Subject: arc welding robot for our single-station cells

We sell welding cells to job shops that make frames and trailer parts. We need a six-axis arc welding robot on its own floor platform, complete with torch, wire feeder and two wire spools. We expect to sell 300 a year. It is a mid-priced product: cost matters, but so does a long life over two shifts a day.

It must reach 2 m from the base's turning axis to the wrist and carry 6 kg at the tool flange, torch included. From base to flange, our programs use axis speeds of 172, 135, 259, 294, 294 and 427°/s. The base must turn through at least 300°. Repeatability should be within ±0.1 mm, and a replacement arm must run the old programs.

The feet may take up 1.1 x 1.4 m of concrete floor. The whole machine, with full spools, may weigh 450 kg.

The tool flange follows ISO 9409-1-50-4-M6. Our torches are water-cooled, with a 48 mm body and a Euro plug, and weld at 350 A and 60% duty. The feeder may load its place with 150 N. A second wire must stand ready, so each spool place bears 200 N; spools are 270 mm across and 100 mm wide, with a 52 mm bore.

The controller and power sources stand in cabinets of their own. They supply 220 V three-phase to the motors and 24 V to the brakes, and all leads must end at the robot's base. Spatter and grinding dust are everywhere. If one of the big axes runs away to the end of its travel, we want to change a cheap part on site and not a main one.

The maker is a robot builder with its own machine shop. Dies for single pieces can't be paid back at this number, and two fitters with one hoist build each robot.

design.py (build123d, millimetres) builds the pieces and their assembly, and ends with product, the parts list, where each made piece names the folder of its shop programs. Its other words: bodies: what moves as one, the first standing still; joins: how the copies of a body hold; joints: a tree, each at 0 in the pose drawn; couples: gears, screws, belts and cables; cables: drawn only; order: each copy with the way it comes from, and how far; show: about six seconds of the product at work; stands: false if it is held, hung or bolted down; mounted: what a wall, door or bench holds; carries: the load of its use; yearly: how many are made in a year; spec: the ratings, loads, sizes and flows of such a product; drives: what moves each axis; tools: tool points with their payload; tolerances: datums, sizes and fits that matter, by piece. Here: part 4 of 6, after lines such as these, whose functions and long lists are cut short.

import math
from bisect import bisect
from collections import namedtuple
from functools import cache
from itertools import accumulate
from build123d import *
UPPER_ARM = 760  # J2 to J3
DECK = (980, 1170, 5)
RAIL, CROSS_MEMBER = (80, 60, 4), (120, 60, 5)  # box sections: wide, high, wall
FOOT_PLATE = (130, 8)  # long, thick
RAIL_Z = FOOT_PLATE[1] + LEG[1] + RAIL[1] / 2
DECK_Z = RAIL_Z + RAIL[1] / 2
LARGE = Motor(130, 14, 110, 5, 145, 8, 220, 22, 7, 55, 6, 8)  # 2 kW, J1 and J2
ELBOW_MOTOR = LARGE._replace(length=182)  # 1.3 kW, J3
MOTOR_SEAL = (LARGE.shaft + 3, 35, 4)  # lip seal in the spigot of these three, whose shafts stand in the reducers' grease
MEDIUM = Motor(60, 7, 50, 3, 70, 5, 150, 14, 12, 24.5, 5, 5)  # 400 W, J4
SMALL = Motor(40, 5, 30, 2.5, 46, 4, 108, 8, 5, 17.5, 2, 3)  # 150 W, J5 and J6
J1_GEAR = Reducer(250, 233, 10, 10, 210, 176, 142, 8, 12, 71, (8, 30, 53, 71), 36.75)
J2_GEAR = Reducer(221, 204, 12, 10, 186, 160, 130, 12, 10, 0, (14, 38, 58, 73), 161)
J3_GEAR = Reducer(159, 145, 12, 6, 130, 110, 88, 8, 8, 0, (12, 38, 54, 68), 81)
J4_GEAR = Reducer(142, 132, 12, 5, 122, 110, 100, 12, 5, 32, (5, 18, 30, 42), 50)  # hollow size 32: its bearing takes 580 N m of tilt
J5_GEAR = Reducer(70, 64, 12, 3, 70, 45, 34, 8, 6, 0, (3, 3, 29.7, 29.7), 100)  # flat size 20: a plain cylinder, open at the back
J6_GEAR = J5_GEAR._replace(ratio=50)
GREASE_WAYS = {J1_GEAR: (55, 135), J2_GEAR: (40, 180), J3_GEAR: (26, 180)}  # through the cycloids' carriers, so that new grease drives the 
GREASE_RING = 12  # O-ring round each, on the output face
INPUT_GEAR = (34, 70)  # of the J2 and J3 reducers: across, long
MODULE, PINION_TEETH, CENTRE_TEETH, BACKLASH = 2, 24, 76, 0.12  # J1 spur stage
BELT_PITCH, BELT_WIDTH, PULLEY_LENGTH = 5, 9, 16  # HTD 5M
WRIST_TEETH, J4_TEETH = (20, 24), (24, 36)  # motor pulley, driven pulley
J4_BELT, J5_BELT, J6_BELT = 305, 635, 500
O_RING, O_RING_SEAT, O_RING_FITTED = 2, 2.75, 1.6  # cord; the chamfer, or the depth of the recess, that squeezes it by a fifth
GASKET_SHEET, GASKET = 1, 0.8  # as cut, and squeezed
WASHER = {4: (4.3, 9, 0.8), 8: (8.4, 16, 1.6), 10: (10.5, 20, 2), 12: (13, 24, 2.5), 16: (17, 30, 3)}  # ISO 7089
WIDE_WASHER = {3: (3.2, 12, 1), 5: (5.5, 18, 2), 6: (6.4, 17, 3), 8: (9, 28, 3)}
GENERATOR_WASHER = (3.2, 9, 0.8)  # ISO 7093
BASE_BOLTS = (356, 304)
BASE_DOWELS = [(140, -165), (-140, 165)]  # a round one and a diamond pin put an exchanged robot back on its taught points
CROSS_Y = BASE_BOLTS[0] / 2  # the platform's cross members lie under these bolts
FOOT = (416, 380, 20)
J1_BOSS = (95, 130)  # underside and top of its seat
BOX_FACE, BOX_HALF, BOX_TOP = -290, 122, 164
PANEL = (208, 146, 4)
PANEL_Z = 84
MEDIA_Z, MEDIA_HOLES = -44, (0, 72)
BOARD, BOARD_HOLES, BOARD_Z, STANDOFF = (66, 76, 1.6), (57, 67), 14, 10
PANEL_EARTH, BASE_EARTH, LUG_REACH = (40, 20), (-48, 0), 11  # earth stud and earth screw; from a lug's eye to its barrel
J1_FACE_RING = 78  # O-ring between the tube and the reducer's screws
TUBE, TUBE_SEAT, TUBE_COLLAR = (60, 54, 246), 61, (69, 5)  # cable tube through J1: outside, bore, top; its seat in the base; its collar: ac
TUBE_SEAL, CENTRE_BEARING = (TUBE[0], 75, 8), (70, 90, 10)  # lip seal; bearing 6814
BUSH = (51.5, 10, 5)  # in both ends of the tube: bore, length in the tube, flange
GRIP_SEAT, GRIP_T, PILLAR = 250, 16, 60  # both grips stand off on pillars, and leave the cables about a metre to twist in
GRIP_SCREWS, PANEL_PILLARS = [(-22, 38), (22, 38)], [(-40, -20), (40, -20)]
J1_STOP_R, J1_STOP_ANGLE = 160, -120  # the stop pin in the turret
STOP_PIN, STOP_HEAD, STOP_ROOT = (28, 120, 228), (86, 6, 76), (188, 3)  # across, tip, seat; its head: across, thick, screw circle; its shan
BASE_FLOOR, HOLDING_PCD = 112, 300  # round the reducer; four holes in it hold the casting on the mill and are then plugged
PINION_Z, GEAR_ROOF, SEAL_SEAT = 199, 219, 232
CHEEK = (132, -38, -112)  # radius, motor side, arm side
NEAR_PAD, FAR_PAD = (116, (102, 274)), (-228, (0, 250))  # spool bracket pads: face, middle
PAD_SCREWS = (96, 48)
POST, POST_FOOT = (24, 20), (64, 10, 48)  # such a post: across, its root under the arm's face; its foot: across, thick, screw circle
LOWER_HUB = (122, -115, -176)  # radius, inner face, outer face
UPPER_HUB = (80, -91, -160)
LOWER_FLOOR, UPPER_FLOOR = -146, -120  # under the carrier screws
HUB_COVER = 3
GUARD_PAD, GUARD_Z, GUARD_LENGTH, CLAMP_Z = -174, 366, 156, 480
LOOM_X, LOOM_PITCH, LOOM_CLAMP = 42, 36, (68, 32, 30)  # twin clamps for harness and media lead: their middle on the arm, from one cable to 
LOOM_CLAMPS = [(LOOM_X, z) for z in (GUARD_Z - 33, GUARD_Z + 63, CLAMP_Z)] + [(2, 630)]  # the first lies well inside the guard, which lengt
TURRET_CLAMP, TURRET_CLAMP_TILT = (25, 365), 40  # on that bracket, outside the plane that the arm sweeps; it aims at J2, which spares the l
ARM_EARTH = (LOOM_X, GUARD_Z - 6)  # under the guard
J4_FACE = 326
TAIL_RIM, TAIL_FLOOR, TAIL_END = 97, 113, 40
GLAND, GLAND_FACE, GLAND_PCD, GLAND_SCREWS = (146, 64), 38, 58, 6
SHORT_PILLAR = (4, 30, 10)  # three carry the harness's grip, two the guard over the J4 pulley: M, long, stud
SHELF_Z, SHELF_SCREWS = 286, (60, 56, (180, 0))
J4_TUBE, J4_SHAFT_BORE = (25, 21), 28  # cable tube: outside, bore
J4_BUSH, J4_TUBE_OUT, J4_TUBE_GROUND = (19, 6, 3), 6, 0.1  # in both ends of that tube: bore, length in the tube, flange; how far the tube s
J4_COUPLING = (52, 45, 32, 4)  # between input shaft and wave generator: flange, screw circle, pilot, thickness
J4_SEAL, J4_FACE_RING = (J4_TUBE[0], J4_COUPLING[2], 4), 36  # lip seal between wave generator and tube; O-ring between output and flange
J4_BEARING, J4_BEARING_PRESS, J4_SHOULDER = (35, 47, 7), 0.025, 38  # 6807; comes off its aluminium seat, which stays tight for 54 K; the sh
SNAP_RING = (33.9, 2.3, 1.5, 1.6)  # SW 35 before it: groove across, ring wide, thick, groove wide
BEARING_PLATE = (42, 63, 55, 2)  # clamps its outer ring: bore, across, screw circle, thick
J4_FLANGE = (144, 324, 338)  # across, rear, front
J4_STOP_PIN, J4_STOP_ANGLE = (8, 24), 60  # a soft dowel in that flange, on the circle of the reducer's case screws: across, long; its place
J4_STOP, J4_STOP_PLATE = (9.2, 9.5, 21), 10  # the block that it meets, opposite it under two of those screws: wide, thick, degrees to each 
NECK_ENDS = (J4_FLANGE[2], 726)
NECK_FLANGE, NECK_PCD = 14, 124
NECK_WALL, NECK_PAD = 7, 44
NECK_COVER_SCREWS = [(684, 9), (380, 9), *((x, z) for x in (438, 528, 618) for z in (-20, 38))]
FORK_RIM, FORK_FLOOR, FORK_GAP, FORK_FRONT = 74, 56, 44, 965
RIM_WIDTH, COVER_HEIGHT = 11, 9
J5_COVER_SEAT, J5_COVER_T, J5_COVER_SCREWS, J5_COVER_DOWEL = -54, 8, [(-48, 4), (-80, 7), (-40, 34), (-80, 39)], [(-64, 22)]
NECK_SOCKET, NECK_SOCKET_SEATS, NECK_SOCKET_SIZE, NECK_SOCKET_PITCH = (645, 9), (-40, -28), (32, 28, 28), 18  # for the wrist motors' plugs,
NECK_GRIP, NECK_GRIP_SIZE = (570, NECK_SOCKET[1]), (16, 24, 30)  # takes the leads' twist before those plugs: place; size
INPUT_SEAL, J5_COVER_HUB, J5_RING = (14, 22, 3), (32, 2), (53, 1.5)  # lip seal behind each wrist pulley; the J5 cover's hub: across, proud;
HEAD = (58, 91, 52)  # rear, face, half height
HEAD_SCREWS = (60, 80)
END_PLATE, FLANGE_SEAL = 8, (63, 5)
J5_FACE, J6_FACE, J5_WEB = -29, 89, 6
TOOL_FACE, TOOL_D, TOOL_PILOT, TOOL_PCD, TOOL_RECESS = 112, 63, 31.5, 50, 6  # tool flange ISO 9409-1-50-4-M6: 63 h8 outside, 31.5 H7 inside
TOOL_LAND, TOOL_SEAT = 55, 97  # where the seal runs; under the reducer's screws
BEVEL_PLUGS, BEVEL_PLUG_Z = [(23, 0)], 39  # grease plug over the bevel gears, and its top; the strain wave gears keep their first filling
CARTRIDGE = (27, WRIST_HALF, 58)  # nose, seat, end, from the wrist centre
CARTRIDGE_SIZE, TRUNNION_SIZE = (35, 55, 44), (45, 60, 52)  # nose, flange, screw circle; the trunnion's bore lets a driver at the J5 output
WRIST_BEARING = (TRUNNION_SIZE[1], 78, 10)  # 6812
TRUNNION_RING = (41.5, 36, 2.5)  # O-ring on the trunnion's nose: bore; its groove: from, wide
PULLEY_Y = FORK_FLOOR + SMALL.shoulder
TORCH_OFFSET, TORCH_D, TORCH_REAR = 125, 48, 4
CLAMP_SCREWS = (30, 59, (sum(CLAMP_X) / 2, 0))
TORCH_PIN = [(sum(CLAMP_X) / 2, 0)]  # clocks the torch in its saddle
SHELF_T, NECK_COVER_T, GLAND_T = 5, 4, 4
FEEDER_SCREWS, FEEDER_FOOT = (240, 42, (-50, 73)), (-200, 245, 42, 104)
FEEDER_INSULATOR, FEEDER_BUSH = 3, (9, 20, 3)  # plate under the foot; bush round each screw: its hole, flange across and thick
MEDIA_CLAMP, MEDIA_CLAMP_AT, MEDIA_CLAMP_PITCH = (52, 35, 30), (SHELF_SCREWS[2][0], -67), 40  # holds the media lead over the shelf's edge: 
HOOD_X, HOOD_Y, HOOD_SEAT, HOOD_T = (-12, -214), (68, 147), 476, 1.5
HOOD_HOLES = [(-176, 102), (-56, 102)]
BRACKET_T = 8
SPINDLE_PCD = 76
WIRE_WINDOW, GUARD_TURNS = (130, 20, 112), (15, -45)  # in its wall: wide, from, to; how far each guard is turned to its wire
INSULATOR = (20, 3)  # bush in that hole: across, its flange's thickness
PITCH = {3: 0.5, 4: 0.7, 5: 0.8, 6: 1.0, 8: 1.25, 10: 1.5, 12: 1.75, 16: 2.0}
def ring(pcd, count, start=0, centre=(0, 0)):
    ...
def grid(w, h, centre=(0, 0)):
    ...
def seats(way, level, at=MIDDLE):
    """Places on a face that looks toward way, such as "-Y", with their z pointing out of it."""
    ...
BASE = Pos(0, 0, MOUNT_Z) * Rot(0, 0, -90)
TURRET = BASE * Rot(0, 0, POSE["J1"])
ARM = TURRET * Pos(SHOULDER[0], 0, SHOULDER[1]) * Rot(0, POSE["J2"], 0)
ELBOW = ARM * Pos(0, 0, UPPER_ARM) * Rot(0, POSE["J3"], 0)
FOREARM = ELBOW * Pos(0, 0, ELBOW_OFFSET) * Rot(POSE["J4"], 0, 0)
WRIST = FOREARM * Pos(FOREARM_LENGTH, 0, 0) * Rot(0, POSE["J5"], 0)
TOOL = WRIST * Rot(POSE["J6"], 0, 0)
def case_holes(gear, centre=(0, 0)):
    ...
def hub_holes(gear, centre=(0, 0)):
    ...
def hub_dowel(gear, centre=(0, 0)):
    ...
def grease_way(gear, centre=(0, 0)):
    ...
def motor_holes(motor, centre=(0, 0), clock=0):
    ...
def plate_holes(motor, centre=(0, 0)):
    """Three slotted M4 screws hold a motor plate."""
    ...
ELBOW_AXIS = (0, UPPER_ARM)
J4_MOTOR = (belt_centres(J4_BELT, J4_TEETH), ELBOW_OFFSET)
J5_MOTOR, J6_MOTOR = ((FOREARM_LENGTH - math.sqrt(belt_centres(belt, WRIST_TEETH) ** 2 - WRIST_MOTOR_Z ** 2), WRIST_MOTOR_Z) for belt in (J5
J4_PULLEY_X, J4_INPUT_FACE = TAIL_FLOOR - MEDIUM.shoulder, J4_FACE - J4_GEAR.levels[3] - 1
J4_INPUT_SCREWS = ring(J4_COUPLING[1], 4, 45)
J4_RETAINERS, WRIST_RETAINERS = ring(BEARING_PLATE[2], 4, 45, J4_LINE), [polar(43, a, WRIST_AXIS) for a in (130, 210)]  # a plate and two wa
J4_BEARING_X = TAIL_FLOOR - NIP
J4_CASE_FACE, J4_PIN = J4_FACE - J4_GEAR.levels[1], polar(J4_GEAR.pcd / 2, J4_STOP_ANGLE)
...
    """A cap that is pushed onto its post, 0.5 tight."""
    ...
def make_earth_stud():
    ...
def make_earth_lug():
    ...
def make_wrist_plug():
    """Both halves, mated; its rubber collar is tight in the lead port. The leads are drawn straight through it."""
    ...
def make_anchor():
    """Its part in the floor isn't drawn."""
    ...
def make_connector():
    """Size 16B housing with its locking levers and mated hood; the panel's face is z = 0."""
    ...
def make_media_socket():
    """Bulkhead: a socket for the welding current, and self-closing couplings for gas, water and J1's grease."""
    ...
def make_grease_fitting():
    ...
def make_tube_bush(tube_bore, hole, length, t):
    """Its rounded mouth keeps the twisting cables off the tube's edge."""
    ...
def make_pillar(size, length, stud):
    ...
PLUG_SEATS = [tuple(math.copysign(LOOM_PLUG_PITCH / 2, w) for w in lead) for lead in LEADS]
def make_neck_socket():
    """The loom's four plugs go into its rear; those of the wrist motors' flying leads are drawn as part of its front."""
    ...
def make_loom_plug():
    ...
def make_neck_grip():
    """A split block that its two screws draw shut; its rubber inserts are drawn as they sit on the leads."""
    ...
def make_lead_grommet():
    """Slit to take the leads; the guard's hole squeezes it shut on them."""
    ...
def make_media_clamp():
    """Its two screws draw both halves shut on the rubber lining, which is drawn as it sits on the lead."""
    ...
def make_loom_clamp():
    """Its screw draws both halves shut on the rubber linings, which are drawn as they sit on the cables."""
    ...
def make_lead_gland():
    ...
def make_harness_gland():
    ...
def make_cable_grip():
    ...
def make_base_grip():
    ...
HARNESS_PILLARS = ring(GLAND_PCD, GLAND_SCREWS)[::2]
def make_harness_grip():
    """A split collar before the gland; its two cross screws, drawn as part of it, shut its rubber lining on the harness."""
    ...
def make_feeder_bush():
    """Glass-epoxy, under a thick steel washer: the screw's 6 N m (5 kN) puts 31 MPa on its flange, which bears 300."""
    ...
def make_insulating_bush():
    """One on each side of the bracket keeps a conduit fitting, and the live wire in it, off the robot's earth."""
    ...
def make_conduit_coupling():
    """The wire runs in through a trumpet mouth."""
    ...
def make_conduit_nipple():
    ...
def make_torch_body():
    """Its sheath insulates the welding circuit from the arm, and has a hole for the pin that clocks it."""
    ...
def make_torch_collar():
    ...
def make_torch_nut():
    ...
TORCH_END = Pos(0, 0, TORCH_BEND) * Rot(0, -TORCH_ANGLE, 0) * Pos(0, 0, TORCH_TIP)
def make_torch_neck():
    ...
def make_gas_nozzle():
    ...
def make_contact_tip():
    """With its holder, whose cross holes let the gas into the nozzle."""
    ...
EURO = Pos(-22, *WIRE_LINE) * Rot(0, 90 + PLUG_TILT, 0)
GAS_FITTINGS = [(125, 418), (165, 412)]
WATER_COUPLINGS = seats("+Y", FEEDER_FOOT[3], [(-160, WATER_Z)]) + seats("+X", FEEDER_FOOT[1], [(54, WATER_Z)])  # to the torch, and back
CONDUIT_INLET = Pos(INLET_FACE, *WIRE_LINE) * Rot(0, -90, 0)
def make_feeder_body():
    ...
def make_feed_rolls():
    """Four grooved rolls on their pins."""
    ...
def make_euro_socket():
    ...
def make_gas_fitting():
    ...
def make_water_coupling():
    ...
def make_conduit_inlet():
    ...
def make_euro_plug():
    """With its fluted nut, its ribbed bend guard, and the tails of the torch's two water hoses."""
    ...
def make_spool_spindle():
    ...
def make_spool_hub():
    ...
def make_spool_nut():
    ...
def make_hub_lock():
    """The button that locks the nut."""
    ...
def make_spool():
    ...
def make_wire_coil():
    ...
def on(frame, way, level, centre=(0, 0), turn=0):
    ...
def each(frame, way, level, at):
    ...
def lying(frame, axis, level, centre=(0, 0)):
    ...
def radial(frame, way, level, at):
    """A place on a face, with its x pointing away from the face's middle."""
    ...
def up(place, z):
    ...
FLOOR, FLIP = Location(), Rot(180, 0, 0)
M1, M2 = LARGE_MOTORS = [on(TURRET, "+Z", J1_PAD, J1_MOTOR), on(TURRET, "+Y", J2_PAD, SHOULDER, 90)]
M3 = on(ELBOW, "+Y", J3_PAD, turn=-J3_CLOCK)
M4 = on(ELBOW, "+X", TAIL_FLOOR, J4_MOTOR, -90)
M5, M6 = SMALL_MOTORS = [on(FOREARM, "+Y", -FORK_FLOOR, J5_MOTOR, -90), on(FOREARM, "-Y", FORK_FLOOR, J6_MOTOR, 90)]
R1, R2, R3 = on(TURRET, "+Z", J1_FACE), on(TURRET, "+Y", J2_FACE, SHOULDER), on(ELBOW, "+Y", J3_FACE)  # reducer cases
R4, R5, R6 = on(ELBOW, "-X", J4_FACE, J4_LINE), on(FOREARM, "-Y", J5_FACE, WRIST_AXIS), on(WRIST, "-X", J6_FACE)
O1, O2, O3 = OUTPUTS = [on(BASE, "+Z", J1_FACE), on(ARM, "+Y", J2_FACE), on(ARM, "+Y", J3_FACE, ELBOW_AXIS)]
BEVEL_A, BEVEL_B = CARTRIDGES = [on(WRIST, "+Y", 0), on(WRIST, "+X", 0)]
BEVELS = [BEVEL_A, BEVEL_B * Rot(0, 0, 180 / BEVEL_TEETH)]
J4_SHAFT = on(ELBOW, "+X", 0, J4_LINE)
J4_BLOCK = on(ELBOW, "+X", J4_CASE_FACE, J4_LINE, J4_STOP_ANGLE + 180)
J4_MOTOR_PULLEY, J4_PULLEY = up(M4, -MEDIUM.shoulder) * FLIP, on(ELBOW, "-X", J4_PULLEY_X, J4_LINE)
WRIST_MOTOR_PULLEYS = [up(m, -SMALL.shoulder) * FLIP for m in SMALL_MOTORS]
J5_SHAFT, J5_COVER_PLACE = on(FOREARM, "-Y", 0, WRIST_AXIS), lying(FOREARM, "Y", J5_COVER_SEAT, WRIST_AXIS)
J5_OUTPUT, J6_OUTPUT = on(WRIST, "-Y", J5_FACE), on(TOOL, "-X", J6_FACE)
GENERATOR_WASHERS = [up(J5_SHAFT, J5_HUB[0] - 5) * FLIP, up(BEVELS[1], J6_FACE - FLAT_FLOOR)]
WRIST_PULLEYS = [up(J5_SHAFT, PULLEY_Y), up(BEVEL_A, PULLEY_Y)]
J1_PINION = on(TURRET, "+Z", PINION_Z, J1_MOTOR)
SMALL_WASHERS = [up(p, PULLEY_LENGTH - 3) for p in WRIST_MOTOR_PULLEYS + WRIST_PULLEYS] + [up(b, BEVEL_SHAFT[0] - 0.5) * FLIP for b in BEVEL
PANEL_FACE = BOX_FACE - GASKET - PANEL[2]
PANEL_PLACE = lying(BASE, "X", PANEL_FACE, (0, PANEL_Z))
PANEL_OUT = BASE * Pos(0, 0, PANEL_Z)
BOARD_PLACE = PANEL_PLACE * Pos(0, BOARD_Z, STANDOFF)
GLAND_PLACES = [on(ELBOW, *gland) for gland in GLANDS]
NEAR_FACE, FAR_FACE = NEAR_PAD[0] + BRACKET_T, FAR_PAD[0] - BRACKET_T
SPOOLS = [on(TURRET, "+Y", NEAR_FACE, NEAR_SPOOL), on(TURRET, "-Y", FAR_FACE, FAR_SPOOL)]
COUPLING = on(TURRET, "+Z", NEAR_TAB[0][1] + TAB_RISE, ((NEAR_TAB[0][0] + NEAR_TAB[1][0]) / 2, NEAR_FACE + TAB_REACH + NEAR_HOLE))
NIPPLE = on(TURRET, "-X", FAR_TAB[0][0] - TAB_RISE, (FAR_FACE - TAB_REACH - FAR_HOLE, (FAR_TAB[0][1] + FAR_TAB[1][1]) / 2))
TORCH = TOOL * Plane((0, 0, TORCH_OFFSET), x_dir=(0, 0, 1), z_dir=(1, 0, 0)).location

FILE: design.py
COVER_SEAT = FORK_RIM + GASKET + COVER_HEIGHT - 3
NECK_COVER_FACE = NECK_PAD + GASKET + NECK_COVER_T
SQUEEZE = (GASKET_SHEET - GASKET) / 2  # a gasket is drawn this far into each face
STOPS = [on(ARM, "+Y", level, p) for level, p in zip(STUD_LEVELS, ARM_STUDS)]
J1_PIN = on(TURRET, "+Z", 0, J1_STOP, J1_STOP_ANGLE)
EARTH_LUGS = [on(PANEL_PLACE, "+Z", PANEL[2], PANEL_EARTH, -90), on(BASE, "-Z", J1_BOSS[0], BASE_EARTH, 180), on(ARM, "-Y", GUARD_PAD, ARM_EARTH, 90)]
GREASE_FITTING = on(BASE, "-Z", J1_BOSS[0], *grease_way(J1_GEAR))
PILLARS = each(PANEL_PLACE, "+Z", PANEL[2], PANEL_PILLARS) + each(TURRET, "+Z", GRIP_SEAT, GRIP_SCREWS)
SHORT_PILLARS = each(ELBOW, "-X", TAIL_FLOOR, GUARD_PILLARS) + each(GLAND_PLACES[1], "+Z", GLAND_T, HARNESS_PILLARS)
LOOM_PLUGS = each(FOREARM, "-X", NECK_SOCKET[0] - NECK_SOCKET_SIZE[0] / 2, [(NECK_SOCKET_SEATS[1] + LEAD_HEIGHT + y, NECK_SOCKET[1] + z) for y, z in PLUG_SEATS])
INPUT_SEALS = [up(J5_SHAFT, PULLEY_Y - 6) * FLIP, up(BEVEL_A, PULLEY_Y) * FLIP]
LOOM_PLACES = each(ARM, "-Y", GUARD_PAD, LOOM_CLAMPS) + [on(TURRET, "+Y", FAR_PAD[0], TURRET_CLAMP, 90 - TURRET_CLAMP_TILT)]
DOWELS = [*(on(FOREARM, "+X", x - 7, NECK_DOWELS[0]) for x in NECK_ENDS), *each(TOOL, "+Z", TORCH_OFFSET - TORCH_D / 2 - 7, TORCH_PIN)]
FOREARM_PINS = [*(radial(FOREARM, way, x, NECK_DOWELS[1]) for way, x in zip(("-X", "+X"), NECK_ENDS)), radial(FOREARM, "-X", J4_FACE, *hub_dowel(J4_GEAR)), radial(J5_COVER_PLACE, "+Z", 0, *J5_COVER_DOWEL)]
FEEDER_SEATS = each(ELBOW, "-Z", SHELF_Z, grid(*FEEDER_SCREWS))
WRIST_RETAINER_SEATS = each(FOREARM, "+Y", FORK_FLOOR, WRIST_RETAINERS)
PLATE_SEATS = [each(ELBOW, "-X", TAIL_FLOOR - MEDIUM.screw, plate_holes(MEDIUM, J4_MOTOR)),
               *(each(FOREARM, way, side * (FORK_FLOOR + SMALL.screw), plate_holes(SMALL, motor)) for way, side, motor in (("-Y", -1, J5_MOTOR), ("+Y", 1, J6_MOTOR)))]
BRACKET_SEATS = [each(TURRET, way, y, grid(*PAD_SCREWS, pad[1])) for way, y, pad in (("+Y", NEAR_FACE, NEAR_PAD), ("-Y", FAR_FACE, FAR_PAD))]
J2_OUTPUT_SEATS, J3_OUTPUT_SEATS = each(ARM, "-Y", LOWER_FLOOR, hub_holes(J2_GEAR)), each(ARM, "-Y", UPPER_FLOOR, hub_holes(J3_GEAR, ELBOW_AXIS))


def over(washer, places):
    return [up(place, washer[2]) for place in places]


def belt_place(driven, driver):
    return Plane(driven.position, x_dir=driver.position - driven.position, z_dir=driven.z_axis.direction).location


def motor_bearings(place, motor):
    return [place, up(place, motor_levels(motor)[2])]


def motor_seal(place):
    """Its lip faces the grease."""
    return up(place, MOTOR_SEAL[2] - LARGE.pilot) * FLIP


def main_bearings(place, gear):
    return [up(place, gear.levels[0] + 7), up(place, gear.levels[3] - 3 - race(gear)[1])]


def motor_screws(place, motor):
    return each(place, "+Z", motor.plate, motor_holes(motor))


# Cap screws are class 12.9. Every screw goes in with medium thread locker, which also seals those in through holes.
# Only the spool spindles' screws get none, since it cracks the polycarbonate guards that they clamp: they have a dry polyamide patch (DIN 267-28), and are tightened to 5 N m.
CAP, BUTTON, SET = "ISO4762", "ISO7380", "ISO4026"
SCREWS = {  # what they hold: standard, size, length, body, places
    "base": (CAP, 16, 45, "base", over(WASHER[16], each(BASE, "+Z", FOOT[2], grid(*BASE_BOLTS)))),
    "J1 output": (CAP, 12, 50, "base", each(BASE, "-Z", J1_BOSS[0], hub_holes(J1_GEAR))),
    "base plugs": (SET, 8, 8, "base", each(BASE, "+Z", BASE_FLOOR, HOLDING_HOLES)),
    "earth": (BUTTON, 5, 10, "base", [up(EARTH_LUGS[1], 1)]),
    "panel": (BUTTON, 5, 12, "base", each(PANEL_OUT, "-X", PANEL_FACE, PANEL_SCREWS)),
    "sockets": (CAP, 4, 10, "base", each(PANEL_OUT, "-X", PANEL_FACE - 5, SOCKET_SCREWS)),
    "board": (BUTTON, 3, 8, "base", each(BOARD_PLACE, "+Z", BOARD[2], grid(*BOARD_HOLES))),
    "base grip": (CAP, 5, 25, "base", [up(p, PILLAR + GRIP_T) for p in PILLARS[:2]]),
    "J1 case": (CAP, 10, 40, "turret", each(R1, "-Z", J1_GEAR.levels[1], case_holes(J1_GEAR))),
    "J1 stop": (CAP, 5, 16, "turret", each(TURRET, "+Z", STOP_PIN[2] + STOP_HEAD[1], J1_STOP_SCREWS)),
    "J1 motor": (CAP, 8, 30, "turret", motor_screws(M1, LARGE)),
    "J1 pinion": (CAP, 8, 20, "J1 rotor", [up(J1_PINION, PINION[2] - 3) * FLIP]),
    "J1 grease": (SET, 10, 10, "turret", each(TURRET, "+Z", J1_PLUG_Z, J1_PLUGS)),
    "cable grip": (CAP, 5, 25, "turret", [up(p, PILLAR + GRIP_T) for p in PILLARS[2:]]),
    "turret clamp": (CAP, 5, 40, "turret", [up(LOOM_PLACES[4], LOOM_CLAMP[1])]),
    "lifting plugs": (SET, 10, 10, "turret", each(TURRET, "+Z", LIFTING_Z, LIFTING_HOLES)),
    "J2 case": (CAP, 10, 35, "turret", each(R2, "-Z", J2_GEAR.levels[1], case_holes(J2_GEAR))),
    "J2 motor": (CAP, 8, 30, "turret", motor_screws(M2, LARGE)),
    "J2 input gear": (CAP, 8, 30, "J2 rotor", [up(M2, 8 - LARGE.shoulder - INPUT_GEAR[1]) * FLIP]),
    "J2 grease": (SET, 10, 10, "turret", each(TURRET, "+Y", CHEEK[1], J2_PLUGS)),
    "near bracket": (CAP, 10, 25, "turret", over(WASHER[10], BRACKET_SEATS[0])),
    "far bracket": (CAP, 10, 25, "turret", over(WASHER[10], BRACKET_SEATS[1])),
    "near spindle": (CAP, 6, 16, "turret", each(SPOOLS[0], "-Z", -BRACKET_T, ring(SPINDLE_PCD, 4))),
    "far spindle": (CAP, 6, 16, "turret", each(SPOOLS[1], "-Z", -BRACKET_T, ring(SPINDLE_PCD, 4))),
    "J2 output": (CAP, 10, 40, "upper arm", over(WASHER[10], J2_OUTPUT_SEATS)),
    "J3 output": (CAP, 8, 35, "upper arm", over(WASHER[8], J3_OUTPUT_SEATS)),
    "stops": (CAP, 8, 25, "upper arm", [p for stop in STOPS for p in each(stop, "+Z", -POST[1], ring(POST_FOOT[2], 4, 45))]),
    "arm grease": (SET, 10, 10, "upper arm", each(ARM, "-Y", LOWER_FLOOR, grease_way(J2_GEAR)) + each(ARM, "-Y", UPPER_FLOOR, grease_way(J3_GEAR, ELBOW_AXIS))),
    "arm earth": (BUTTON, 5, 10, "upper arm", [up(EARTH_LUGS[2], 1)]),
    "shoulder cover": (BUTTON, 5, 12, "upper arm", each(ARM, "-Y", LOWER_HUB[2] - HUB_COVER, LOWER_COVER_SCREWS)),
    "elbow cover": (BUTTON, 5, 12, "upper arm", each(ARM * Pos(0, 0, UPPER_ARM), "-Y", UPPER_HUB[2] - HUB_COVER, UPPER_COVER_SCREWS)),
    "guard": (CAP, 5, 45, "upper arm", [up(p, LOOM_CLAMP[1] + 2) for p in LOOM_PLACES[:2]]),
    "arm clamps": (CAP, 5, 40, "upper arm", [up(p, LOOM_CLAMP[1]) for p in LOOM_PLACES[2:4]]),
    "J3 case": (CAP, 6, 25, "elbow", each(R3, "-Z", J3_GEAR.levels[1], case_holes(J3_GEAR))),
    "J3 motor": (CAP, 8, 30, "elbow", motor_screws(M3, LARGE)),
    "J3 input gear": (CAP, 8, 30, "J3 rotor", [up(M3, 8 - LARGE.shoulder - INPUT_GEAR[1]) * FLIP]),
    "J3 grease": (SET, 10, 10, "elbow", each(ELBOW, "-X", J3_PLUG_X, J3_PLUGS)),
    "J4 case": (CAP, 5, 20, "elbow", each(J4_BLOCK, "+Z", 0, case_holes(J4_GEAR)[1:-1])),
    "J4 stop": (CAP, 5, 30, "elbow", each(J4_BLOCK, "+Z", J4_STOP[1], J4_STOP_SCREWS)),
    "J4 input shaft": (CAP, 3, 10, "J4 input", each(J4_SHAFT, "-Z", J4_INPUT_FACE - J4_COUPLING[3], J4_INPUT_SCREWS)),
    "J4 bearing": (BUTTON, 3, 8, "elbow", each(ELBOW, "-X", TAIL_FLOOR - BEARING_PLATE[3], J4_RETAINERS)),
    "lead guard": (BUTTON, 4, 10, "elbow", each(ELBOW, "-X", LEAD_GUARD_X, GUARD_PILLARS)),
    "J4 motor": (CAP, 5, 12, "elbow", motor_screws(M4, MEDIUM)),
    "J4 plate": (CAP, 4, 12, "elbow", over(WASHER[4], PLATE_SEATS[0])),
    "J4 motor pulley": (BUTTON, 5, 12, "J4 rotor", [up(J4_MOTOR_PULLEY, PULLEY_LENGTH - 3 + WIDE_WASHER[5][2])]),
    "J4 pulley": (SET, 4, 8, "J4 input", each(J4_PULLEY, "+X", 24.4, [(0, J4_SET_SCREW)])),
    "tail cover": (CAP, 4, 16, "elbow", each(ELBOW, "-X", TAIL_RIM - GASKET - 9, TAIL_SCREWS)),
    "left gland": (BUTTON, 4, 10, "elbow", each(GLAND_PLACES[0], "+Z", GLAND_T, ring(GLAND_PCD, GLAND_SCREWS))),
    "right gland": (BUTTON, 4, 10, "elbow", each(GLAND_PLACES[1], "+Z", GLAND_T, ring(GLAND_PCD, GLAND_SCREWS)[1::2])),
    "harness grip": (CAP, 4, 25, "elbow", [up(p, SHORT_PILLAR[1] + GRIP_T) for p in SHORT_PILLARS[2:]]),
    "shelf": (CAP, 8, 16, "elbow", each(ELBOW, "+Z", SHELF_Z + SHELF_T, grid(*SHELF_SCREWS))),
    "feeder": (CAP, 6, 25, "elbow", over(WIDE_WASHER[6], over(FEEDER_BUSH, FEEDER_SEATS))),
    "media clamp": (CAP, 5, 40, "elbow", each(ELBOW, "+Z", SHELF_Z + SHELF_T + MEDIA_CLAMP[1], MEDIA_CLAMP_SCREWS)),
    "hood": (BUTTON, 5, 10, "elbow", each(ELBOW, "+Z", HOOD_SEAT + HOOD_T, HOOD_HOLES)),
    "J4 output": (CAP, 5, 16, "forearm", each(FOREARM, "+X", J4_FLANGE[2] - 5.5, hub_holes(J4_GEAR))),
    "neck": (CAP, 5, 25, "forearm", each(FOREARM, "+X", NECK_ENDS[0] + NECK_FLANGE, NECK_BOLTS)),
    "fork": (CAP, 5, 25, "forearm", each(FOREARM, "-X", NECK_ENDS[1] - NECK_FLANGE, NECK_BOLTS)),
    "neck cover": (BUTTON, 4, 10, "forearm", each(FOREARM, "+Y", NECK_COVER_FACE, NECK_COVER_SCREWS)),
    "neck socket": (BUTTON, 4, 20, "forearm", each(FOREARM, "-Y", NECK_SOCKET_SEATS[0], NECK_SOCKET_SCREWS)),
    "left cover": (BUTTON, 4, 14, "forearm", each(FOREARM, "+Y", COVER_SEAT, fork_screws())),
    "right cover": (BUTTON, 4, 14, "forearm", each(FOREARM, "-Y", -COVER_SEAT, fork_screws())),
    "J5 case": (CAP, 3, 30, "forearm", each(R5, "-Z", J5_GEAR.levels[0], case_holes(J5_GEAR))),
    "J5 cover": (CAP, 5, 16, "forearm", each(J5_COVER_PLACE, "+Z", J5_COVER_T, J5_COVER_SCREWS)),
    "J5 motor": (CAP, 4, 10, "forearm", motor_screws(M5, SMALL)),
    "J6 motor": (CAP, 4, 10, "forearm", motor_screws(M6, SMALL)),
    "J5 plate": (CAP, 4, 12, "forearm", over(WASHER[4], PLATE_SEATS[1])),
    "J6 plate": (CAP, 4, 12, "forearm", over(WASHER[4], PLATE_SEATS[2])),
    "wrist bearing": (BUTTON, 3, 6, "forearm", over(WIDE_WASHER[3], WRIST_RETAINER_SEATS)),
    **{f"{shaft} end": (BUTTON, 3, 8, shaft.removesuffix(" gear"), over(WIDE_WASHER[3], [washer]))
       for shaft, washer in zip(("J5 rotor", "J6 rotor", "J5 input", "J6 input", "J6 input gear", "J6 bevel gear"), SMALL_WASHERS)},
    **{f"{joint} generator": (BUTTON, 3, 8, shaft, over(GENERATOR_WASHER, [washer])) for joint, shaft, washer in zip(("J5", "J6"), ("J5 input", "J6 bevel"), GENERATOR_WASHERS)},
    "J5 output": (CAP, 6, 14, "wrist", each(WRIST, "+Y", J5_FACE + J5_WEB, hub_holes(J5_GEAR))),
    "wrist grease": (SET, 8, 8, "wrist", each(WRIST, "+Z", BEVEL_PLUG_Z, BEVEL_PLUGS)),
    "cartridge 1": (CAP, 3, 16, "wrist", each(BEVEL_A, "+Z", CARTRIDGE[2] - 6, ring(TRUNNION_SIZE[2], 4, 45))),
    "cartridge 2": (CAP, 3, 16, "wrist", each(BEVEL_B, "+Z", CARTRIDGE[2] - 6, ring(CARTRIDGE_SIZE[2], 4, 45))),
    "J6 case": (CAP, 3, 35, "wrist", each(R6, "-Z", J6_GEAR.levels[1], case_holes(J6_GEAR))),
    "end plate": (CAP, 4, 16, "wrist", each(WRIST, "+X", HEAD[1] + END_PLATE, grid(*HEAD_SCREWS))),
    "J6 output": (CAP, 6, 16, "flange", each(on(TOOL, "+X", 0), "+Z", TOOL_SEAT, TOOL_MOUNT)),
    "torch bracket": (CAP, 6, 16, "flange", each(TOOL, "+X", BRACKET_FOOT, TOOL_HOLES)),
    "torch clamp": (CAP, 5, 25, "flange", each(TOOL, "+Z", CAP_BLOCK[1][2] - CAP_SEAT, grid(*CLAMP_SCREWS))),
}


def screws(*kind):
    return [place * make_screw(*kind) for row in SCREWS.values() if row[:3] == kind for place in row[4]]


def copies(places, piece):
    return [place * piece for place in places]


if __name__ == "__main__":
    assembly = Compound(children=[
        *copies([Pos(x, y) * Rot(0, 0, 180 * (y < 0)) for x, y in LEGS], make_foot_plate()),  # Foot plate
        *copies(each(FLOOR, "+Z", FOOT_PLATE[1], LEGS), make_leg()),  # Leg
        *copies([Rot(0, 0, a) * Pos(0, (RAIL[0] - DECK[1]) / 2, RAIL_Z) for a in (0, 180)], make_short_rail()),  # Short rail
        *copies([Rot(0, 0, a) * Pos(0, (RAIL[0] - DECK[0]) / 2, RAIL_Z) for a in (90, 270)], make_long_rail()),  # Long rail
        *copies([Pos(0, y, RAIL_Z) for y in (-CROSS_Y, CROSS_Y)], make_cross_member()),  # Cross member
        Pos(0, 0, DECK_Z) * make_deck(),  # Deck-1
        Pos(0, 0, DECK_Z) * make_adapter_plate(),  # Adapter plate-1
        on(BASE, "+Z", -15, BASE_DOWELS[0]) * make_dowel(12, 28),  # Dowel 12-1
        radial(BASE, "+Z", 0, BASE_DOWELS[1]) * make_diamond_pin(12),  # Diamond pin 12-1
        *copies(each(FLOOR, "+Z", 0, ANCHORS), make_anchor()),  # Floor anchor
        *copies(each(FLOOR, "+Z", FOOT_PLATE[1], ANCHORS), make_washer(*WASHER[12])),  # Washer M12
        *copies(each(FLOOR, "+Z", FOOT_PLATE[1] + WASHER[12][2], ANCHORS), make_nut(12, 18, 10.8)),  # Nut M12
        # base and J1
        BASE * make_base(),  # Base-1
        *copies(each(BASE, "+Z", FOOT[2], grid(*BASE_BOLTS)), make_washer(*WASHER[16])),  # Washer M16
        lying(BASE, "X", BOX_FACE - GASKET - SQUEEZE, (0, PANEL_Z)) * make_panel_gasket(),  # Panel gasket-1
        PANEL_PLACE * make_connector_panel(),  # Connector panel-1
        *copies(each(PANEL_OUT, "-X", PANEL_FACE, SOCKETS), make_connector()),  # Base connector
        on(PANEL_OUT, "-X", PANEL_FACE, (0, MEDIA_Z)) * make_media_socket(),  # Media socket-1
        *copies(each(PANEL_PLACE, "+Z", 0, grid(*BOARD_HOLES, (0, BOARD_Z))), sleeve(3, 4.2, 0, STANDOFF)),  # Standoff
        on(PANEL_PLACE, "+Z", 0, PANEL_EARTH) * make_earth_stud(),  # Earth stud-1
        *copies(EARTH_LUGS, make_earth_lug()),  # Earth lug
        up(EARTH_LUGS[0], 1) * make_nut(5, 8, 4.7),  # Nut M5-1
        BOARD_PLACE * make_battery_board(),  # Battery board-1
        BASE * make_j1_cable_tube(),  # J1 cable tube-1
        *copies([up(BASE, J1_BOSS[0] - TUBE_COLLAR[1]) * FLIP, up(BASE, TUBE[2])], make_tube_bush(TUBE[1], *BUSH)),  # Tube bush
        *copies(PILLARS, make_pillar(5, PILLAR, 6)),  # Pillar
        up(PANEL_PLACE, PANEL[2] + PILLAR) * make_base_grip(),  # Base grip-1
        GREASE_FITTING * make_grease_fitting(),  # Grease fitting-1
        *copies([o * Pos(*grease_way(g)[0], -O_RING_FITTED / 2) for o, g in zip(OUTPUTS, GREASE_WAYS)], make_o_ring(GREASE_RING)),  # Grease O-ring
        up(O1, -O_RING_FITTED / 2) * make_o_ring(J1_FACE_RING),  # J1 face O-ring-1
        R1 * make_cycloid_case(J1_GEAR),  # J1 reducer case-1
        O1 * make_cycloid_carrier(J1_GEAR),  # J1 reducer carrier-1
        *copies(main_bearings(R1, J1_GEAR), make_cycloid_bearing(J1_GEAR)),  # J1 main bearing
        up(R1, J1_GEAR.levels[0] + 1) * make_cycloid_seal(J1_GEAR),  # J1 output seal-1
        TURRET * Rot(0, 0, 180 / CENTRE_TEETH) * make_centre_gear(),  # J1 centre gear-1

        up(TURRET, GEAR_ROOF) * make_bearing_ring(*CENTRE_BEARING, True),  # Centre gear bearing inner-1
        up(TURRET, GEAR_ROOF) * make_bearing_ring(*CENTRE_BEARING, False),  # Centre gear bearing outer-1
        up(R1, J1_GEAR.levels[2] + 1) * make_o_ring(J1_GEAR.spigot),  # J1 O-ring-1
        up(TURRET, SEAL_SEAT + TUBE_SEAL[2]) * FLIP * make_lip_seal(*TUBE_SEAL),  # J1 tube seal-1
        up(TURRET, GRIP_SEAT + PILLAR) * make_cable_grip(),  # Cable grip-1
        J1_PIN * make_j1_stop_pin(),  # J1 stop pin-1
        J1_PINION * make_j1_pinion(),  # J1 pinion-1
        up(J1_PINION, PINION[2] - 3) * make_washer(*WIDE_WASHER[8]),  # Pinion washer-1
        *copies([radial(o, "+Z", 0, *hub_dowel(g)) for o, g in zip(OUTPUTS, (J1_GEAR, J2_GEAR, J3_GEAR))], make_diamond_pin(8)),  # Diamond pin 8
        # turret, large motors and J2
        TURRET * make_turret(),  # Turret-1
        *copies(LARGE_MOTORS, make_motor_case(LARGE)),  # Large motor case
        *copies(LARGE_MOTORS, make_motor_stator(LARGE)),  # Large motor stator
        *copies(LARGE_MOTORS, make_motor_rotor(LARGE)),  # Large motor rotor
        *copies([p for m in LARGE_MOTORS for p in motor_bearings(m, LARGE)], make_motor_bearing(LARGE)),  # Large motor bearing
        *copies(LARGE_MOTORS, make_motor_brake(LARGE)),  # Large motor brake
        *copies(LARGE_MOTORS, make_motor_encoder(LARGE)),  # Large motor encoder
        *copies([motor_seal(m) for m in LARGE_MOTORS], make_lip_seal(*MOTOR_SEAL)),  # Large motor seal
        *copies([up(m, -1) for m in (M1, M2, M3)], make_o_ring(LARGE.spigot)),  # Motor O-ring
        R2 * make_cycloid_case(J2_GEAR),  # J2 reducer case-1
        O2 * make_cycloid_carrier(J2_GEAR),  # J2 reducer carrier-1
        *copies(main_bearings(R2, J2_GEAR), make_cycloid_bearing(J2_GEAR)),  # J2 main bearing
        up(R2, J2_GEAR.levels[0] + 1) * make_cycloid_seal(J2_GEAR),  # J2 output seal-1
        up(M2, -LARGE.shoulder) * make_input_gear(),  # J2 input gear-1
        up(R2, J2_GEAR.levels[2] + 1) * make_o_ring(J2_GEAR.spigot),  # J2 O-ring-1
        # upper arm and J3
        ARM * make_upper_arm(),  # Upper arm-1
        lying(ARM, "Y", LOWER_HUB[2]) * make_shoulder_cover(),  # Shoulder cover-1
        lying(ARM, "Y", UPPER_HUB[2], ELBOW_AXIS) * make_elbow_cover(),  # Elbow cover-1
        lying(ARM, "Y", GUARD_PAD - LOOM_CLAMP[1]) * make_harness_guard(),  # Harness guard-1
        *copies(LOOM_PLACES, make_loom_clamp()),  # Harness clamp
        *copies(STOPS, make_stop_post()),  # Stop post
        *copies(STOPS, make_buffer()),  # Buffer
        *copies(J3_OUTPUT_SEATS, make_washer(*WASHER[8])),  # Washer M8
        R3 * make_cycloid_case(J3_GEAR),  # J3 reducer case-1
        O3 * make_cycloid_carrier(J3_GEAR),  # J3 reducer carrier-1
        *copies(main_bearings(R3, J3_GEAR), make_cycloid_bearing(J3_GEAR)),  # J3 main bearing
        up(R3, J3_GEAR.levels[0] + 1) * make_cycloid_seal(J3_GEAR),  # J3 output seal-1
        up(M3, -LARGE.shoulder) * make_input_gear(),  # J3 input gear-1
        up(R3, J3_GEAR.levels[2] + 1) * make_o_ring(J3_GEAR.spigot),  # J3 O-ring-1
        M3 * make_motor_case(ELBOW_MOTOR),  # J3 motor case-1
        M3 * make_motor_stator(ELBOW_MOTOR),  # J3 motor stator-1
        M3 * make_motor_rotor(ELBOW_MOTOR),  # J3 motor rotor-1
        *copies(motor_bearings(M3, ELBOW_MOTOR), make_motor_bearing(ELBOW_MOTOR)),  # J3 motor bearing
        M3 * make_motor_brake(ELBOW_MOTOR),  # J3 motor brake-1
        M3 * make_motor_encoder(ELBOW_MOTOR),  # J3 motor encoder-1
        motor_seal(M3) * make_lip_seal(*MOTOR_SEAL),  # J3 motor seal-1
        # elbow and J4
        ELBOW * make_elbow_housing(),  # Elbow housing-1
        GLAND_PLACES[0] * make_lead_gland(),  # Lead gland-1
        GLAND_PLACES[1] * make_harness_gland(),  # Harness gland-1
        *copies(GLAND_PLACES, make_gland_plate()),  # Gland plate
        *copies(SHORT_PILLARS, make_pillar(*SHORT_PILLAR)),  # Short pillar
        up(GLAND_PLACES[1], GLAND_T + SHORT_PILLAR[1]) * make_harness_grip(),  # Harness grip-1
        on(ELBOW, "+X", 0, LEAD_PORT) * make_wrist_plug(),  # Wrist plug-1
        lying(ELBOW, "X", LEAD_GUARD_X) * make_lead_guard(),  # Lead guard-1
        lying(ELBOW, "X", LEAD_GUARD_X, LEAD_PORT) * make_lead_grommet(),  # Lead grommet-1
        lying(ELBOW, "X", TAIL_RIM - GASKET - SQUEEZE) * make_tail_gasket(),  # Tail gasket-1
        ELBOW * make_tail_cover(),  # Tail cover-1
        M4 * make_motor_case(MEDIUM),  # J4 motor case-1
        M4 * make_motor_stator(MEDIUM),  # J4 motor stator-1
        M4 * make_motor_rotor(MEDIUM),  # J4 motor rotor-1
        *copies(motor_bearings(M4, MEDIUM), make_motor_bearing(MEDIUM)),  # J4 motor bearing
        M4 * make_motor_brake(MEDIUM),  # J4 motor brake-1
        M4 * make_motor_encoder(MEDIUM),  # J4 motor encoder-1
        lying(ELBOW, "X", TAIL_FLOOR - MEDIUM.screw, J4_MOTOR) * make_j4_motor_plate(),  # J4 motor plate-1
        lying(ELBOW, "X", TAIL_FLOOR - SQUEEZE) * make_j4_plate_gasket(),  # J4 plate gasket-1
        J4_MOTOR_PULLEY * make_j4_motor_pulley(),  # J4 motor pulley-1
        up(J4_MOTOR_PULLEY, PULLEY_LENGTH - 3) * make_washer(*WIDE_WASHER[5]),  # J4 pulley washer-1
        *copies([p for places in PLATE_SEATS for p in places], make_washer(*WASHER[4])),  # Washer M4
        J4_PULLEY * make_j4_pulley(),  # J4 pulley-1
        belt_place(J4_PULLEY, J4_MOTOR_PULLEY) * make_belt(J4_BELT, J4_TEETH),  # J4 belt-1
        J4_SHAFT * make_j4_input_shaft(),  # J4 input shaft-1
        up(J4_SHAFT, J4_BEARING_X) * make_bearing_ring(*J4_BEARING, True),  # J4 shaft bearing inner-1
        up(J4_SHAFT, J4_BEARING_X) * make_bearing_ring(*J4_BEARING, False),  # J4 shaft bearing outer-1
        up(J4_SHAFT, J4_BEARING_X - SNAP_RING[2]) * make_snap_ring(),  # J4 snap ring-1
        lying(ELBOW, "X", TAIL_FLOOR - BEARING_PLATE[3]) * make_j4_bearing_plate(),  # J4 bearing plate-1
        up(J4_SHAFT, J4_INPUT_FACE + J4_COUPLING[3]) * make_lip_seal(*J4_SEAL),  # J4 tube seal-1
        R4 * make_wave_case(J4_GEAR),  # J4 reducer case-1
        on(FOREARM, "-X", J4_FACE) * make_wave_output(J4_GEAR),  # J4 reducer output-1
        R4 * make_j4_wave_generator(),  # J4 wave generator-1
        on(FOREARM, "+X", 0) * make_j4_output_flange(),  # J4 output flange-1
        J4_BLOCK * make_j4_stop_block(),  # J4 stop block-1
        on(FOREARM, "-X", J4_FLANGE[2], J4_PIN) * make_dowel(*J4_STOP_PIN),  # J4 stop pin-1
        on(FOREARM, "+X", 0) * make_j4_cable_tube(),  # J4 cable tube-1
        *copies([on(FOREARM, way, x) for way, x in zip(("-X", "+X"), J4_TUBE_ENDS)], make_tube_bush(J4_TUBE[1], *J4_BUSH)),  # J4 tube bush
        on(FOREARM, "+X", J4_FACE + O_RING_FITTED / 2) * make_o_ring(J4_FACE_RING),  # J4 face O-ring-1
        # forearm
        FOREARM * make_forearm_neck(),  # Forearm neck-1
        lying(FOREARM, "Y", NECK_PAD + GASKET + SQUEEZE) * make_neck_gasket(),  # Neck gasket-1
        lying(FOREARM, "Y", NECK_COVER_FACE) * make_neck_cover(),  # Neck cover-1
        on(FOREARM, "+Y", NECK_SOCKET_SEATS[1], NECK_SOCKET) * make_neck_socket(),  # Neck socket-1
        on(FOREARM, "+Y", NECK_SOCKET_SEATS[1], NECK_GRIP) * make_neck_grip(),  # Neck grip-1
        *copies(LOOM_PLUGS, make_loom_plug()),  # Loom plug
        *copies(DOWELS, make_dowel(6, 14)),  # Dowel 6
        *copies([*FOREARM_PINS, radial(TOOL, "-X", TOOL_FACE, *TOOL_PIN)], make_diamond_pin(6)),  # Diamond pin 6
        FOREARM * make_fork(),  # Fork-1
        *copies([lying(FOREARM, "Y", y) for y in (FORK_RIM + GASKET + SQUEEZE, SQUEEZE - FORK_RIM)], make_fork_gasket()),  # Fork gasket
        FOREARM * make_left_fork_cover(),  # Left fork cover-1
        FOREARM * make_right_fork_cover(),  # Right fork cover-1
        *copies(SMALL_MOTORS, make_motor_case(SMALL)),  # Wrist motor case
        *copies(SMALL_MOTORS, make_motor_stator(SMALL)),  # Wrist motor stator
        *copies(SMALL_MOTORS, make_motor_rotor(SMALL)),  # Wrist motor rotor
        *copies([p for m in SMALL_MOTORS for p in motor_bearings(m, SMALL)], make_motor_bearing(SMALL)),  # Wrist motor bearing
        *copies(SMALL_MOTORS, make_motor_brake(SMALL)),  # Wrist motor brake
        *copies(SMALL_MOTORS, make_motor_encoder(SMALL)),  # Wrist motor encoder
        *copies([lying(FOREARM, "Y", -FORK_FLOOR, J5_MOTOR), lying(FOREARM, "Y", FORK_FLOOR + SMALL.screw, J6_MOTOR)], make_wrist_motor_plate()),  # Wrist motor plate
        *copies(WRIST_MOTOR_PULLEYS, make_wrist_motor_pulley()),  # Wrist motor pulley
        *copies(WRIST_PULLEYS, make_wrist_pulley()),  # Wrist pulley
        *copies(SMALL_WASHERS + WRIST_RETAINER_SEATS, make_washer(*WIDE_WASHER[3])),  # Wide washer M3
        belt_place(WRIST_PULLEYS[0], WRIST_MOTOR_PULLEYS[0]) * make_belt(J5_BELT, WRIST_TEETH),  # J5 belt-1
        belt_place(WRIST_PULLEYS[1], WRIST_MOTOR_PULLEYS[1]) * make_belt(J6_BELT, WRIST_TEETH),  # J6 belt-1
        # wrist
        WRIST * make_wrist_housing(),  # Wrist housing-1
        R5 * make_flat_case(J5_GEAR),  # J5 reducer case-1
        J5_OUTPUT * make_flat_output(J5_GEAR, hollow=True),  # J5 reducer output-1
        R5 * make_flat_generator(J5_HUB[1] + J5_FACE),  # J5 wave generator-1
        up(J5_COVER_PLACE, -J5_COVER_HUB[1]) * make_j5_input_cover(),  # J5 input cover-1
        up(J5_COVER_PLACE, J5_RECESS + J5_GROOVE[1] / 2) * make_o_ring(*J5_RING),  # J5 O-ring-1
        *copies(INPUT_SEALS, make_lip_seal(*INPUT_SEAL)),  # Input seal
        J5_SHAFT * make_j5_input_shaft(),  # J5 input shaft-1
        up(J5_SHAFT, PULLEY_Y - 6) * make_bearing_ring(10, 22, 6, True),  # J5 pulley bearing inner-1
        up(J5_SHAFT, PULLEY_Y - 6) * make_bearing_ring(10, 22, 6, False),  # J5 pulley bearing outer-1
        up(J5_SHAFT, J5_HUB[0] - 5) * make_bearing_ring(8, 16, 5, True),  # J5 pilot bearing inner-1
        up(J5_SHAFT, J5_HUB[0] - 5) * make_bearing_ring(8, 16, 5, False),  # J5 pilot bearing outer-1
        *copies(GENERATOR_WASHERS, make_washer(*GENERATOR_WASHER)),  # Generator washer
        *copies([radial(output, "+Z", 0, *hub_dowel(J5_GEAR)) for output in (J5_OUTPUT, J6_OUTPUT)], make_diamond_pin(4)),  # Diamond pin 4
        up(BEVEL_A, FORK_FLOOR - WRIST_BEARING[2]) * make_bearing_ring(*WRIST_BEARING, True),  # Wrist bearing inner-1
        up(BEVEL_A, FORK_FLOOR - WRIST_BEARING[2]) * make_bearing_ring(*WRIST_BEARING, False),  # Wrist bearing outer-1
        BEVEL_A * make_wrist_trunnion(),  # Wrist trunnion-1
        up(BEVEL_A, TRUNNION_RING[1] + TRUNNION_RING[2] / 2) * make_o_ring(TRUNNION_RING[0]),  # Trunnion O-ring-1
        BEVEL_B * make_bevel_cartridge(),  # Bevel cartridge-1
        *copies([up(c, z) for c in CARTRIDGES for z in (CARTRIDGE[0], CARTRIDGE[2] - 6)], make_bearing_ring(10, 22, 6, True)),  # Bevel bearing inner
        *copies([up(c, z) for c in CARTRIDGES for z in (CARTRIDGE[0], CARTRIDGE[2] - 6)], make_bearing_ring(10, 22, 6, False)),  # Bevel bearing outer
        *copies(BEVELS, make_bearing_spacer()),  # Bearing spacer
        *copies(BEVELS, make_bevel_shaft()),  # Bevel shaft
        *copies([up(b, z) for b in BEVELS for z in BEVEL_KEYS] + [up(J5_SHAFT, z) for z in J5_KEYS], make_key()),  # Key
        *copies(BEVELS, make_bevel_gear()),  # Bevel gear
        R6 * make_flat_case(J6_GEAR),  # J6 reducer case-1
        J6_OUTPUT * make_flat_output(J6_GEAR),  # J6 reducer output-1
        up(BEVELS[1], J6_FACE) * FLIP * make_flat_generator(J6_FACE - PULLEY_Y),  # J6 wave generator-1
        lying(WRIST, "X", HEAD[1]) * make_wrist_end_plate(),  # Wrist end plate-1
        up(BEVEL_B, HEAD[1] + FLANGE_SEAL[1]) * FLIP * make_lip_seal(TOOL_LAND, *FLANGE_SEAL),  # Flange seal-1
        on(TOOL, "+X", 0) * make_tool_flange(),  # Tool flange-1
        # torch
        TOOL * make_torch_bracket(),  # Torch bracket-1
        TOOL * make_torch_clamp(),  # Torch clamp-1
        TORCH * make_torch_body(),  # Torch body-1
        TORCH * make_torch_collar(),  # Torch collar-1
        TORCH * make_torch_nut(),  # Torch nut-1
        TORCH * make_torch_neck(),  # Torch neck-1
        TORCH * TORCH_END * make_gas_nozzle(),  # Gas nozzle-1
        TORCH * TORCH_END * make_contact_tip(),  # Contact tip-1
        # wire supply
        up(ELBOW, SHELF_Z) * make_feeder_shelf(),  # Feeder shelf-1
        up(ELBOW, SHELF_Z + SHELF_T) * make_feeder_insulator(),  # Feeder insulator-1
        *copies(FEEDER_SEATS, make_feeder_bush()),  # Feeder bush
        *copies(over(FEEDER_BUSH, FEEDER_SEATS), make_washer(*WIDE_WASHER[6])),  # Feeder washer
        on(ELBOW, "+Z", SHELF_Z + SHELF_T, MEDIA_CLAMP_AT) * make_media_clamp(),  # Media clamp-1
        ELBOW * make_feeder_body(),  # Feeder body-1
        ELBOW * make_feed_rolls(),  # Feed rolls-1
        ELBOW * EURO * make_euro_socket(),  # Euro socket-1
        *copies(each(ELBOW, "+Y", 70, GAS_FITTINGS), make_gas_fitting()),  # Gas fitting
        *copies([ELBOW * p for p in WATER_COUPLINGS], make_water_coupling()),  # Water coupling
        ELBOW * CONDUIT_INLET * make_conduit_inlet(),  # Conduit inlet-1
        ELBOW * EURO * make_euro_plug(),  # Euro plug-1
        up(ELBOW, HOOD_SEAT) * make_feeder_hood(),  # Feeder hood-1
        lying(TURRET, "Y", NEAR_FACE) * make_near_spool_bracket(),  # Near spool bracket-1
        lying(TURRET, "Y", FAR_PAD[0]) * make_far_spool_bracket(),  # Far spool bracket-1
        *copies(BRACKET_SEATS[0] + BRACKET_SEATS[1] + J2_OUTPUT_SEATS, make_washer(*WASHER[10])),  # Washer M10
        *copies([spool * Rot(0, 0, a) for spool, a in zip(SPOOLS, GUARD_TURNS)], make_spool_guard()),  # Spool guard
        *copies(SPOOLS, make_spool_spindle()),  # Spool spindle
        *copies(SPOOLS, make_spool_hub()),  # Spool hub
        *copies(SPOOLS, make_spool()),  # Spool
        *copies(SPOOLS, make_wire_coil()),  # Wire coil

        *copies(SPOOLS, make_spool_nut()),  # Spool nut
        *copies(SPOOLS, make_hub_lock()),  # Hub lock
        COUPLING * make_conduit_coupling(),  # Conduit coupling-1
        NIPPLE * make_conduit_nipple(),  # Conduit nipple-1
        *copies([b for p in (COUPLING, NIPPLE) for b in (up(p, -INSULATOR[1]), up(p, -INSULATOR[1] - BRACKET_T) * FLIP)], make_insulating_bush()),  # Insulating bush
        *copies([up(p, -BRACKET_T - 2 * INSULATOR[1]) * FLIP for p in (COUPLING, NIPPLE)], make_nut(16, 24, 8)),  # Conduit nut
        # screws
        *screws(CAP, 3, 10),  # Cap screw M3x10
        *screws(CAP, 3, 16),  # Cap screw M3x16
        *screws(CAP, 3, 30),  # Cap screw M3x30
        *screws(CAP, 3, 35),  # Cap screw M3x35
        *screws(CAP, 4, 10),  # Cap screw M4x10
        *screws(CAP, 4, 12),  # Cap screw M4x12
        *screws(CAP, 4, 16),  # Cap screw M4x16
        *screws(CAP, 4, 25),  # Cap screw M4x25
        *screws(CAP, 5, 12),  # Cap screw M5x12
        *screws(CAP, 5, 16),  # Cap screw M5x16
        *screws(CAP, 5, 20),  # Cap screw M5x20
        *screws(CAP, 5, 25),  # Cap screw M5x25
        *screws(CAP, 5, 30),  # Cap screw M5x30
        *screws(CAP, 5, 40),  # Cap screw M5x40
        *screws(CAP, 5, 45),  # Cap screw M5x45
        *screws(CAP, 6, 14),  # Cap screw M6x14
        *screws(CAP, 6, 16),  # Cap screw M6x16
        *screws(CAP, 6, 25),  # Cap screw M6x25
        *screws(CAP, 8, 16),  # Cap screw M8x16
        *screws(CAP, 8, 20),  # Cap screw M8x20
        *screws(CAP, 8, 25),  # Cap screw M8x25
        *screws(CAP, 8, 30),  # Cap screw M8x30
        *screws(CAP, 8, 35),  # Cap screw M8x35
        *screws(CAP, 10, 25),  # Cap screw M10x25
        *screws(CAP, 10, 35),  # Cap screw M10x35
        *screws(CAP, 10, 40),  # Cap screw M10x40
        *screws(CAP, 12, 50),  # Cap screw M12x50
        *screws(CAP, 16, 45),  # Cap screw M16x45
        *screws(BUTTON, 3, 6),  # Button screw M3x6
        *screws(BUTTON, 3, 8),  # Button screw M3x8
        *screws(BUTTON, 4, 10),  # Button screw M4x10
        *screws(BUTTON, 4, 14),  # Button screw M4x14
        *screws(BUTTON, 4, 20),  # Button screw M4x20
        *screws(BUTTON, 5, 10),  # Button screw M5x10
        *screws(BUTTON, 5, 12),  # Button screw M5x12
        *screws(SET, 4, 8),  # Set screw M4x8
        *screws(SET, 8, 8),  # Set screw M8x8
        *screws(SET, 10, 10),  # Set screw M10x10
    ])


# ---------------------------------------------------------------- the product
BLUE, BLACK, STEEL = "#1462c8 paint", "#16171a paint", "steel"
IRON, CAST_AL, S235, AL, AL_SHEET = "ductile iron", "aluminium A356", "mild steel S235", "aluminium 6061-T6", "aluminium 5052-H32"
SCREW_NAME = {CAP: "Cap screw", BUTTON: "Button screw", SET: "Set screw"}


def screw_name(standard, size, length):
    return f"{SCREW_NAME[standard]} M{size}x{length}"


def screw_copies(use):
    earlier = [row for row in list(SCREWS.values())[:list(SCREWS).index(use)] if row[:3] == SCREWS[use][:3]]
    first = sum(len(row[4]) for row in earlier)
    return [f"{screw_name(*SCREWS[use][:3])}-{first + k + 1}" for k in range(len(SCREWS[use][4]))]


def named(piece, *numbers):
    return [f"{piece}-{k}" for k in numbers]


def ones(*pieces):
    return [f"{piece}-1" for piece in pieces]


def made(material, finish, *pieces):
    return {p: dict(folder=p.lower().replace(" ", "_"), material=material, finish=finish) for p in pieces}


def bought(name, finish, grams, material="steel", **more):
    return dict(bought=name, finish=finish, material=material, grams=grams, **more)


def threads(size, places, depth, male=False, pitch=None):
    return [{"male": male, "d": size, "pitch": pitch or PITCH[size], "from": list(p.position), "to": list(up(p, -depth).position)} for p in places]


SEALED_MOTORS = ("Large motor", "J3 motor")


def motor_pieces(prefix, motor, rating, brake, grams):
    sealed = prefix in SEALED_MOTORS
    name = f"AC servo motor 220 V {rating}, 24 V brake {brake} N m, absolute encoder, thermal protector" + ", oil seal" * sealed
    end = threads(motor.end_screw, seats("-Z", -motor.reach), 2.6 * motor.end_screw)
    return {f"{prefix} case": bought(name, "#111214 paint", round(0.25 * grams), "aluminium"), f"{prefix} stator": bought(name, "copper", round(0.33 * grams)),
            f"{prefix} rotor": bought(name, STEEL, round(0.24 * grams), threads=end), f"{prefix} bearing": bought(name, STEEL, round(0.014 * grams)),
            f"{prefix} brake": bought(name, "blackened steel", round(0.145 * grams)), f"{prefix} encoder": bought(name, "green plastic", round(0.006 * grams), "PC"),
            **({f"{prefix} seal": bought(name, "black rubber", 3, "rubber NBR")} if sealed else {})}


def motor_parts(prefix, k):
    """What stands still in a motor."""
    return [f"{prefix} {part}-{k}" for part in ("case", "stator", "brake", "encoder")] + named(f"{prefix} bearing", 2 * k - 1, 2 * k) + [f"{prefix} seal-{k}"] * (prefix in SEALED_MOTORS)


def cycloid_pieces(joint, gear, name, grams):
    return {f"{joint} reducer case": bought(name, STEEL, round(0.23 * grams)), f"{joint} main bearing": bought(name, STEEL, round(0.028 * grams)), f"{joint} output seal": bought(name, "black rubber", 30, "rubber NBR"),
            f"{joint} reducer carrier": bought(name, STEEL, round(0.69 * grams), threads=threads(gear.hub_screw, seats("-Z", 0, hub_holes(gear)), 22)),
            f"{joint} {'centre' if gear.hollow else 'input'} gear": bought(name, "blackened steel", 2100 if gear.hollow else 300),
            f"{joint} O-ring": {"bought": f"ORING {gear.spigot}x{O_RING}"}}


def cycloid_case(joint):
    return ones(f"{joint} reducer case", f"{joint} output seal") + named(f"{joint} main bearing", 1, 2)


def wave_pieces(joint, gear, name, grams, thread, **cam):
    return {f"{joint} reducer case": bought(name, STEEL, round(0.5 * grams)), f"{joint} wave generator": bought(name, "blackened steel", round(0.18 * grams), **cam),
            f"{joint} reducer output": bought(name, STEEL, round(0.32 * grams), threads=threads(gear.hub_screw, seats("-Z", 0, hub_holes(gear)), thread))}


def wave_parts(joint):
    return ones(f"{joint} reducer case", f"{joint} reducer output", f"{joint} wave generator")


def bearing_pieces(prefix, name, grams):
    return {f"{prefix} {part}": bought(name, STEEL, round(share * grams)) for part, share in (("inner", 0.4), ("outer", 0.6))}


def rings(prefix, k=1):
    return [f"{prefix} inner-{k}", f"{prefix} outer-{k}"]


TORCH_UNIT, FEEDER_UNIT, HUB_UNIT, WIRE_UNIT = "water-cooled robot MIG torch 500 A", "four-roll robot wire feeder 42 V 100 W with gas valve and encoder", "spool hub 52 mm with friction brake", "welding wire 1.2 mm on a 270 mm spool, 15 kg"
NUT_UNIT, PLUG_SET = "spool hub nut M50 x 3 with locking button", "coupling block with keyed 12 mm push-pull plugs, 7 poles 250 V 5 A"
PIECES = {
    **made(S235, BLUE, "Foot plate", "Leg", "Short rail", "Long rail", "Cross member", "Deck", "Adapter plate", "Connector panel", "Harness guard"),
    **made(IRON, BLUE, "Base", "Turret"),
    **made(CAST_AL, BLUE, "Upper arm", "Elbow housing", "Tail cover", "Forearm neck", "Fork", "Left fork cover", "Right fork cover", "Wrist housing"),
    **made(AL_SHEET, BLUE, "Neck cover", "Elbow cover"),
    **made(AL_SHEET, "anodised aluminium", "Shoulder cover", "Gland plate"),
    **made(AL, "aluminium", "J4 motor pulley", "J4 pulley", "Wrist motor pulley", "Wrist pulley", "Torch bracket", "Torch clamp"),
    **made(S235, BLACK, "Feeder shelf", "Near spool bracket", "Far spool bracket"),
    **made("steel DC01", "#26282c paint", "Feeder hood"),
    **made(S235, "zinc steel", "J4 motor plate", "Wrist motor plate"),
    **made(S235, "blackened steel", "Wrist end plate"),
    **made("steel C45", STEEL, "J1 cable tube", "J4 input shaft", "Bevel cartridge", "Bevel shaft", "Bearing spacer"),
    **made("steel C45", BLUE, "J4 output flange"),
    **made("stainless steel 303", "stainless steel", "Tool flange"),
    **made("case-hardening steel 16MnCr5", STEEL, "J1 pinion"),
    **made("rubber NBR", "black rubber", "Panel gasket", "Tail gasket", "Neck gasket", "Fork gasket"),
    **made("PC", "clear", "Spool guard"),
    **made("FR4", "green", "Battery board"),
    **made("steel C45", STEEL, "Wrist trunnion", "J5 input shaft"),
    **made("steel C45", "blackened steel", "J5 input cover"),
    **made("structural steel S355", "blackened steel", "J1 stop pin"),
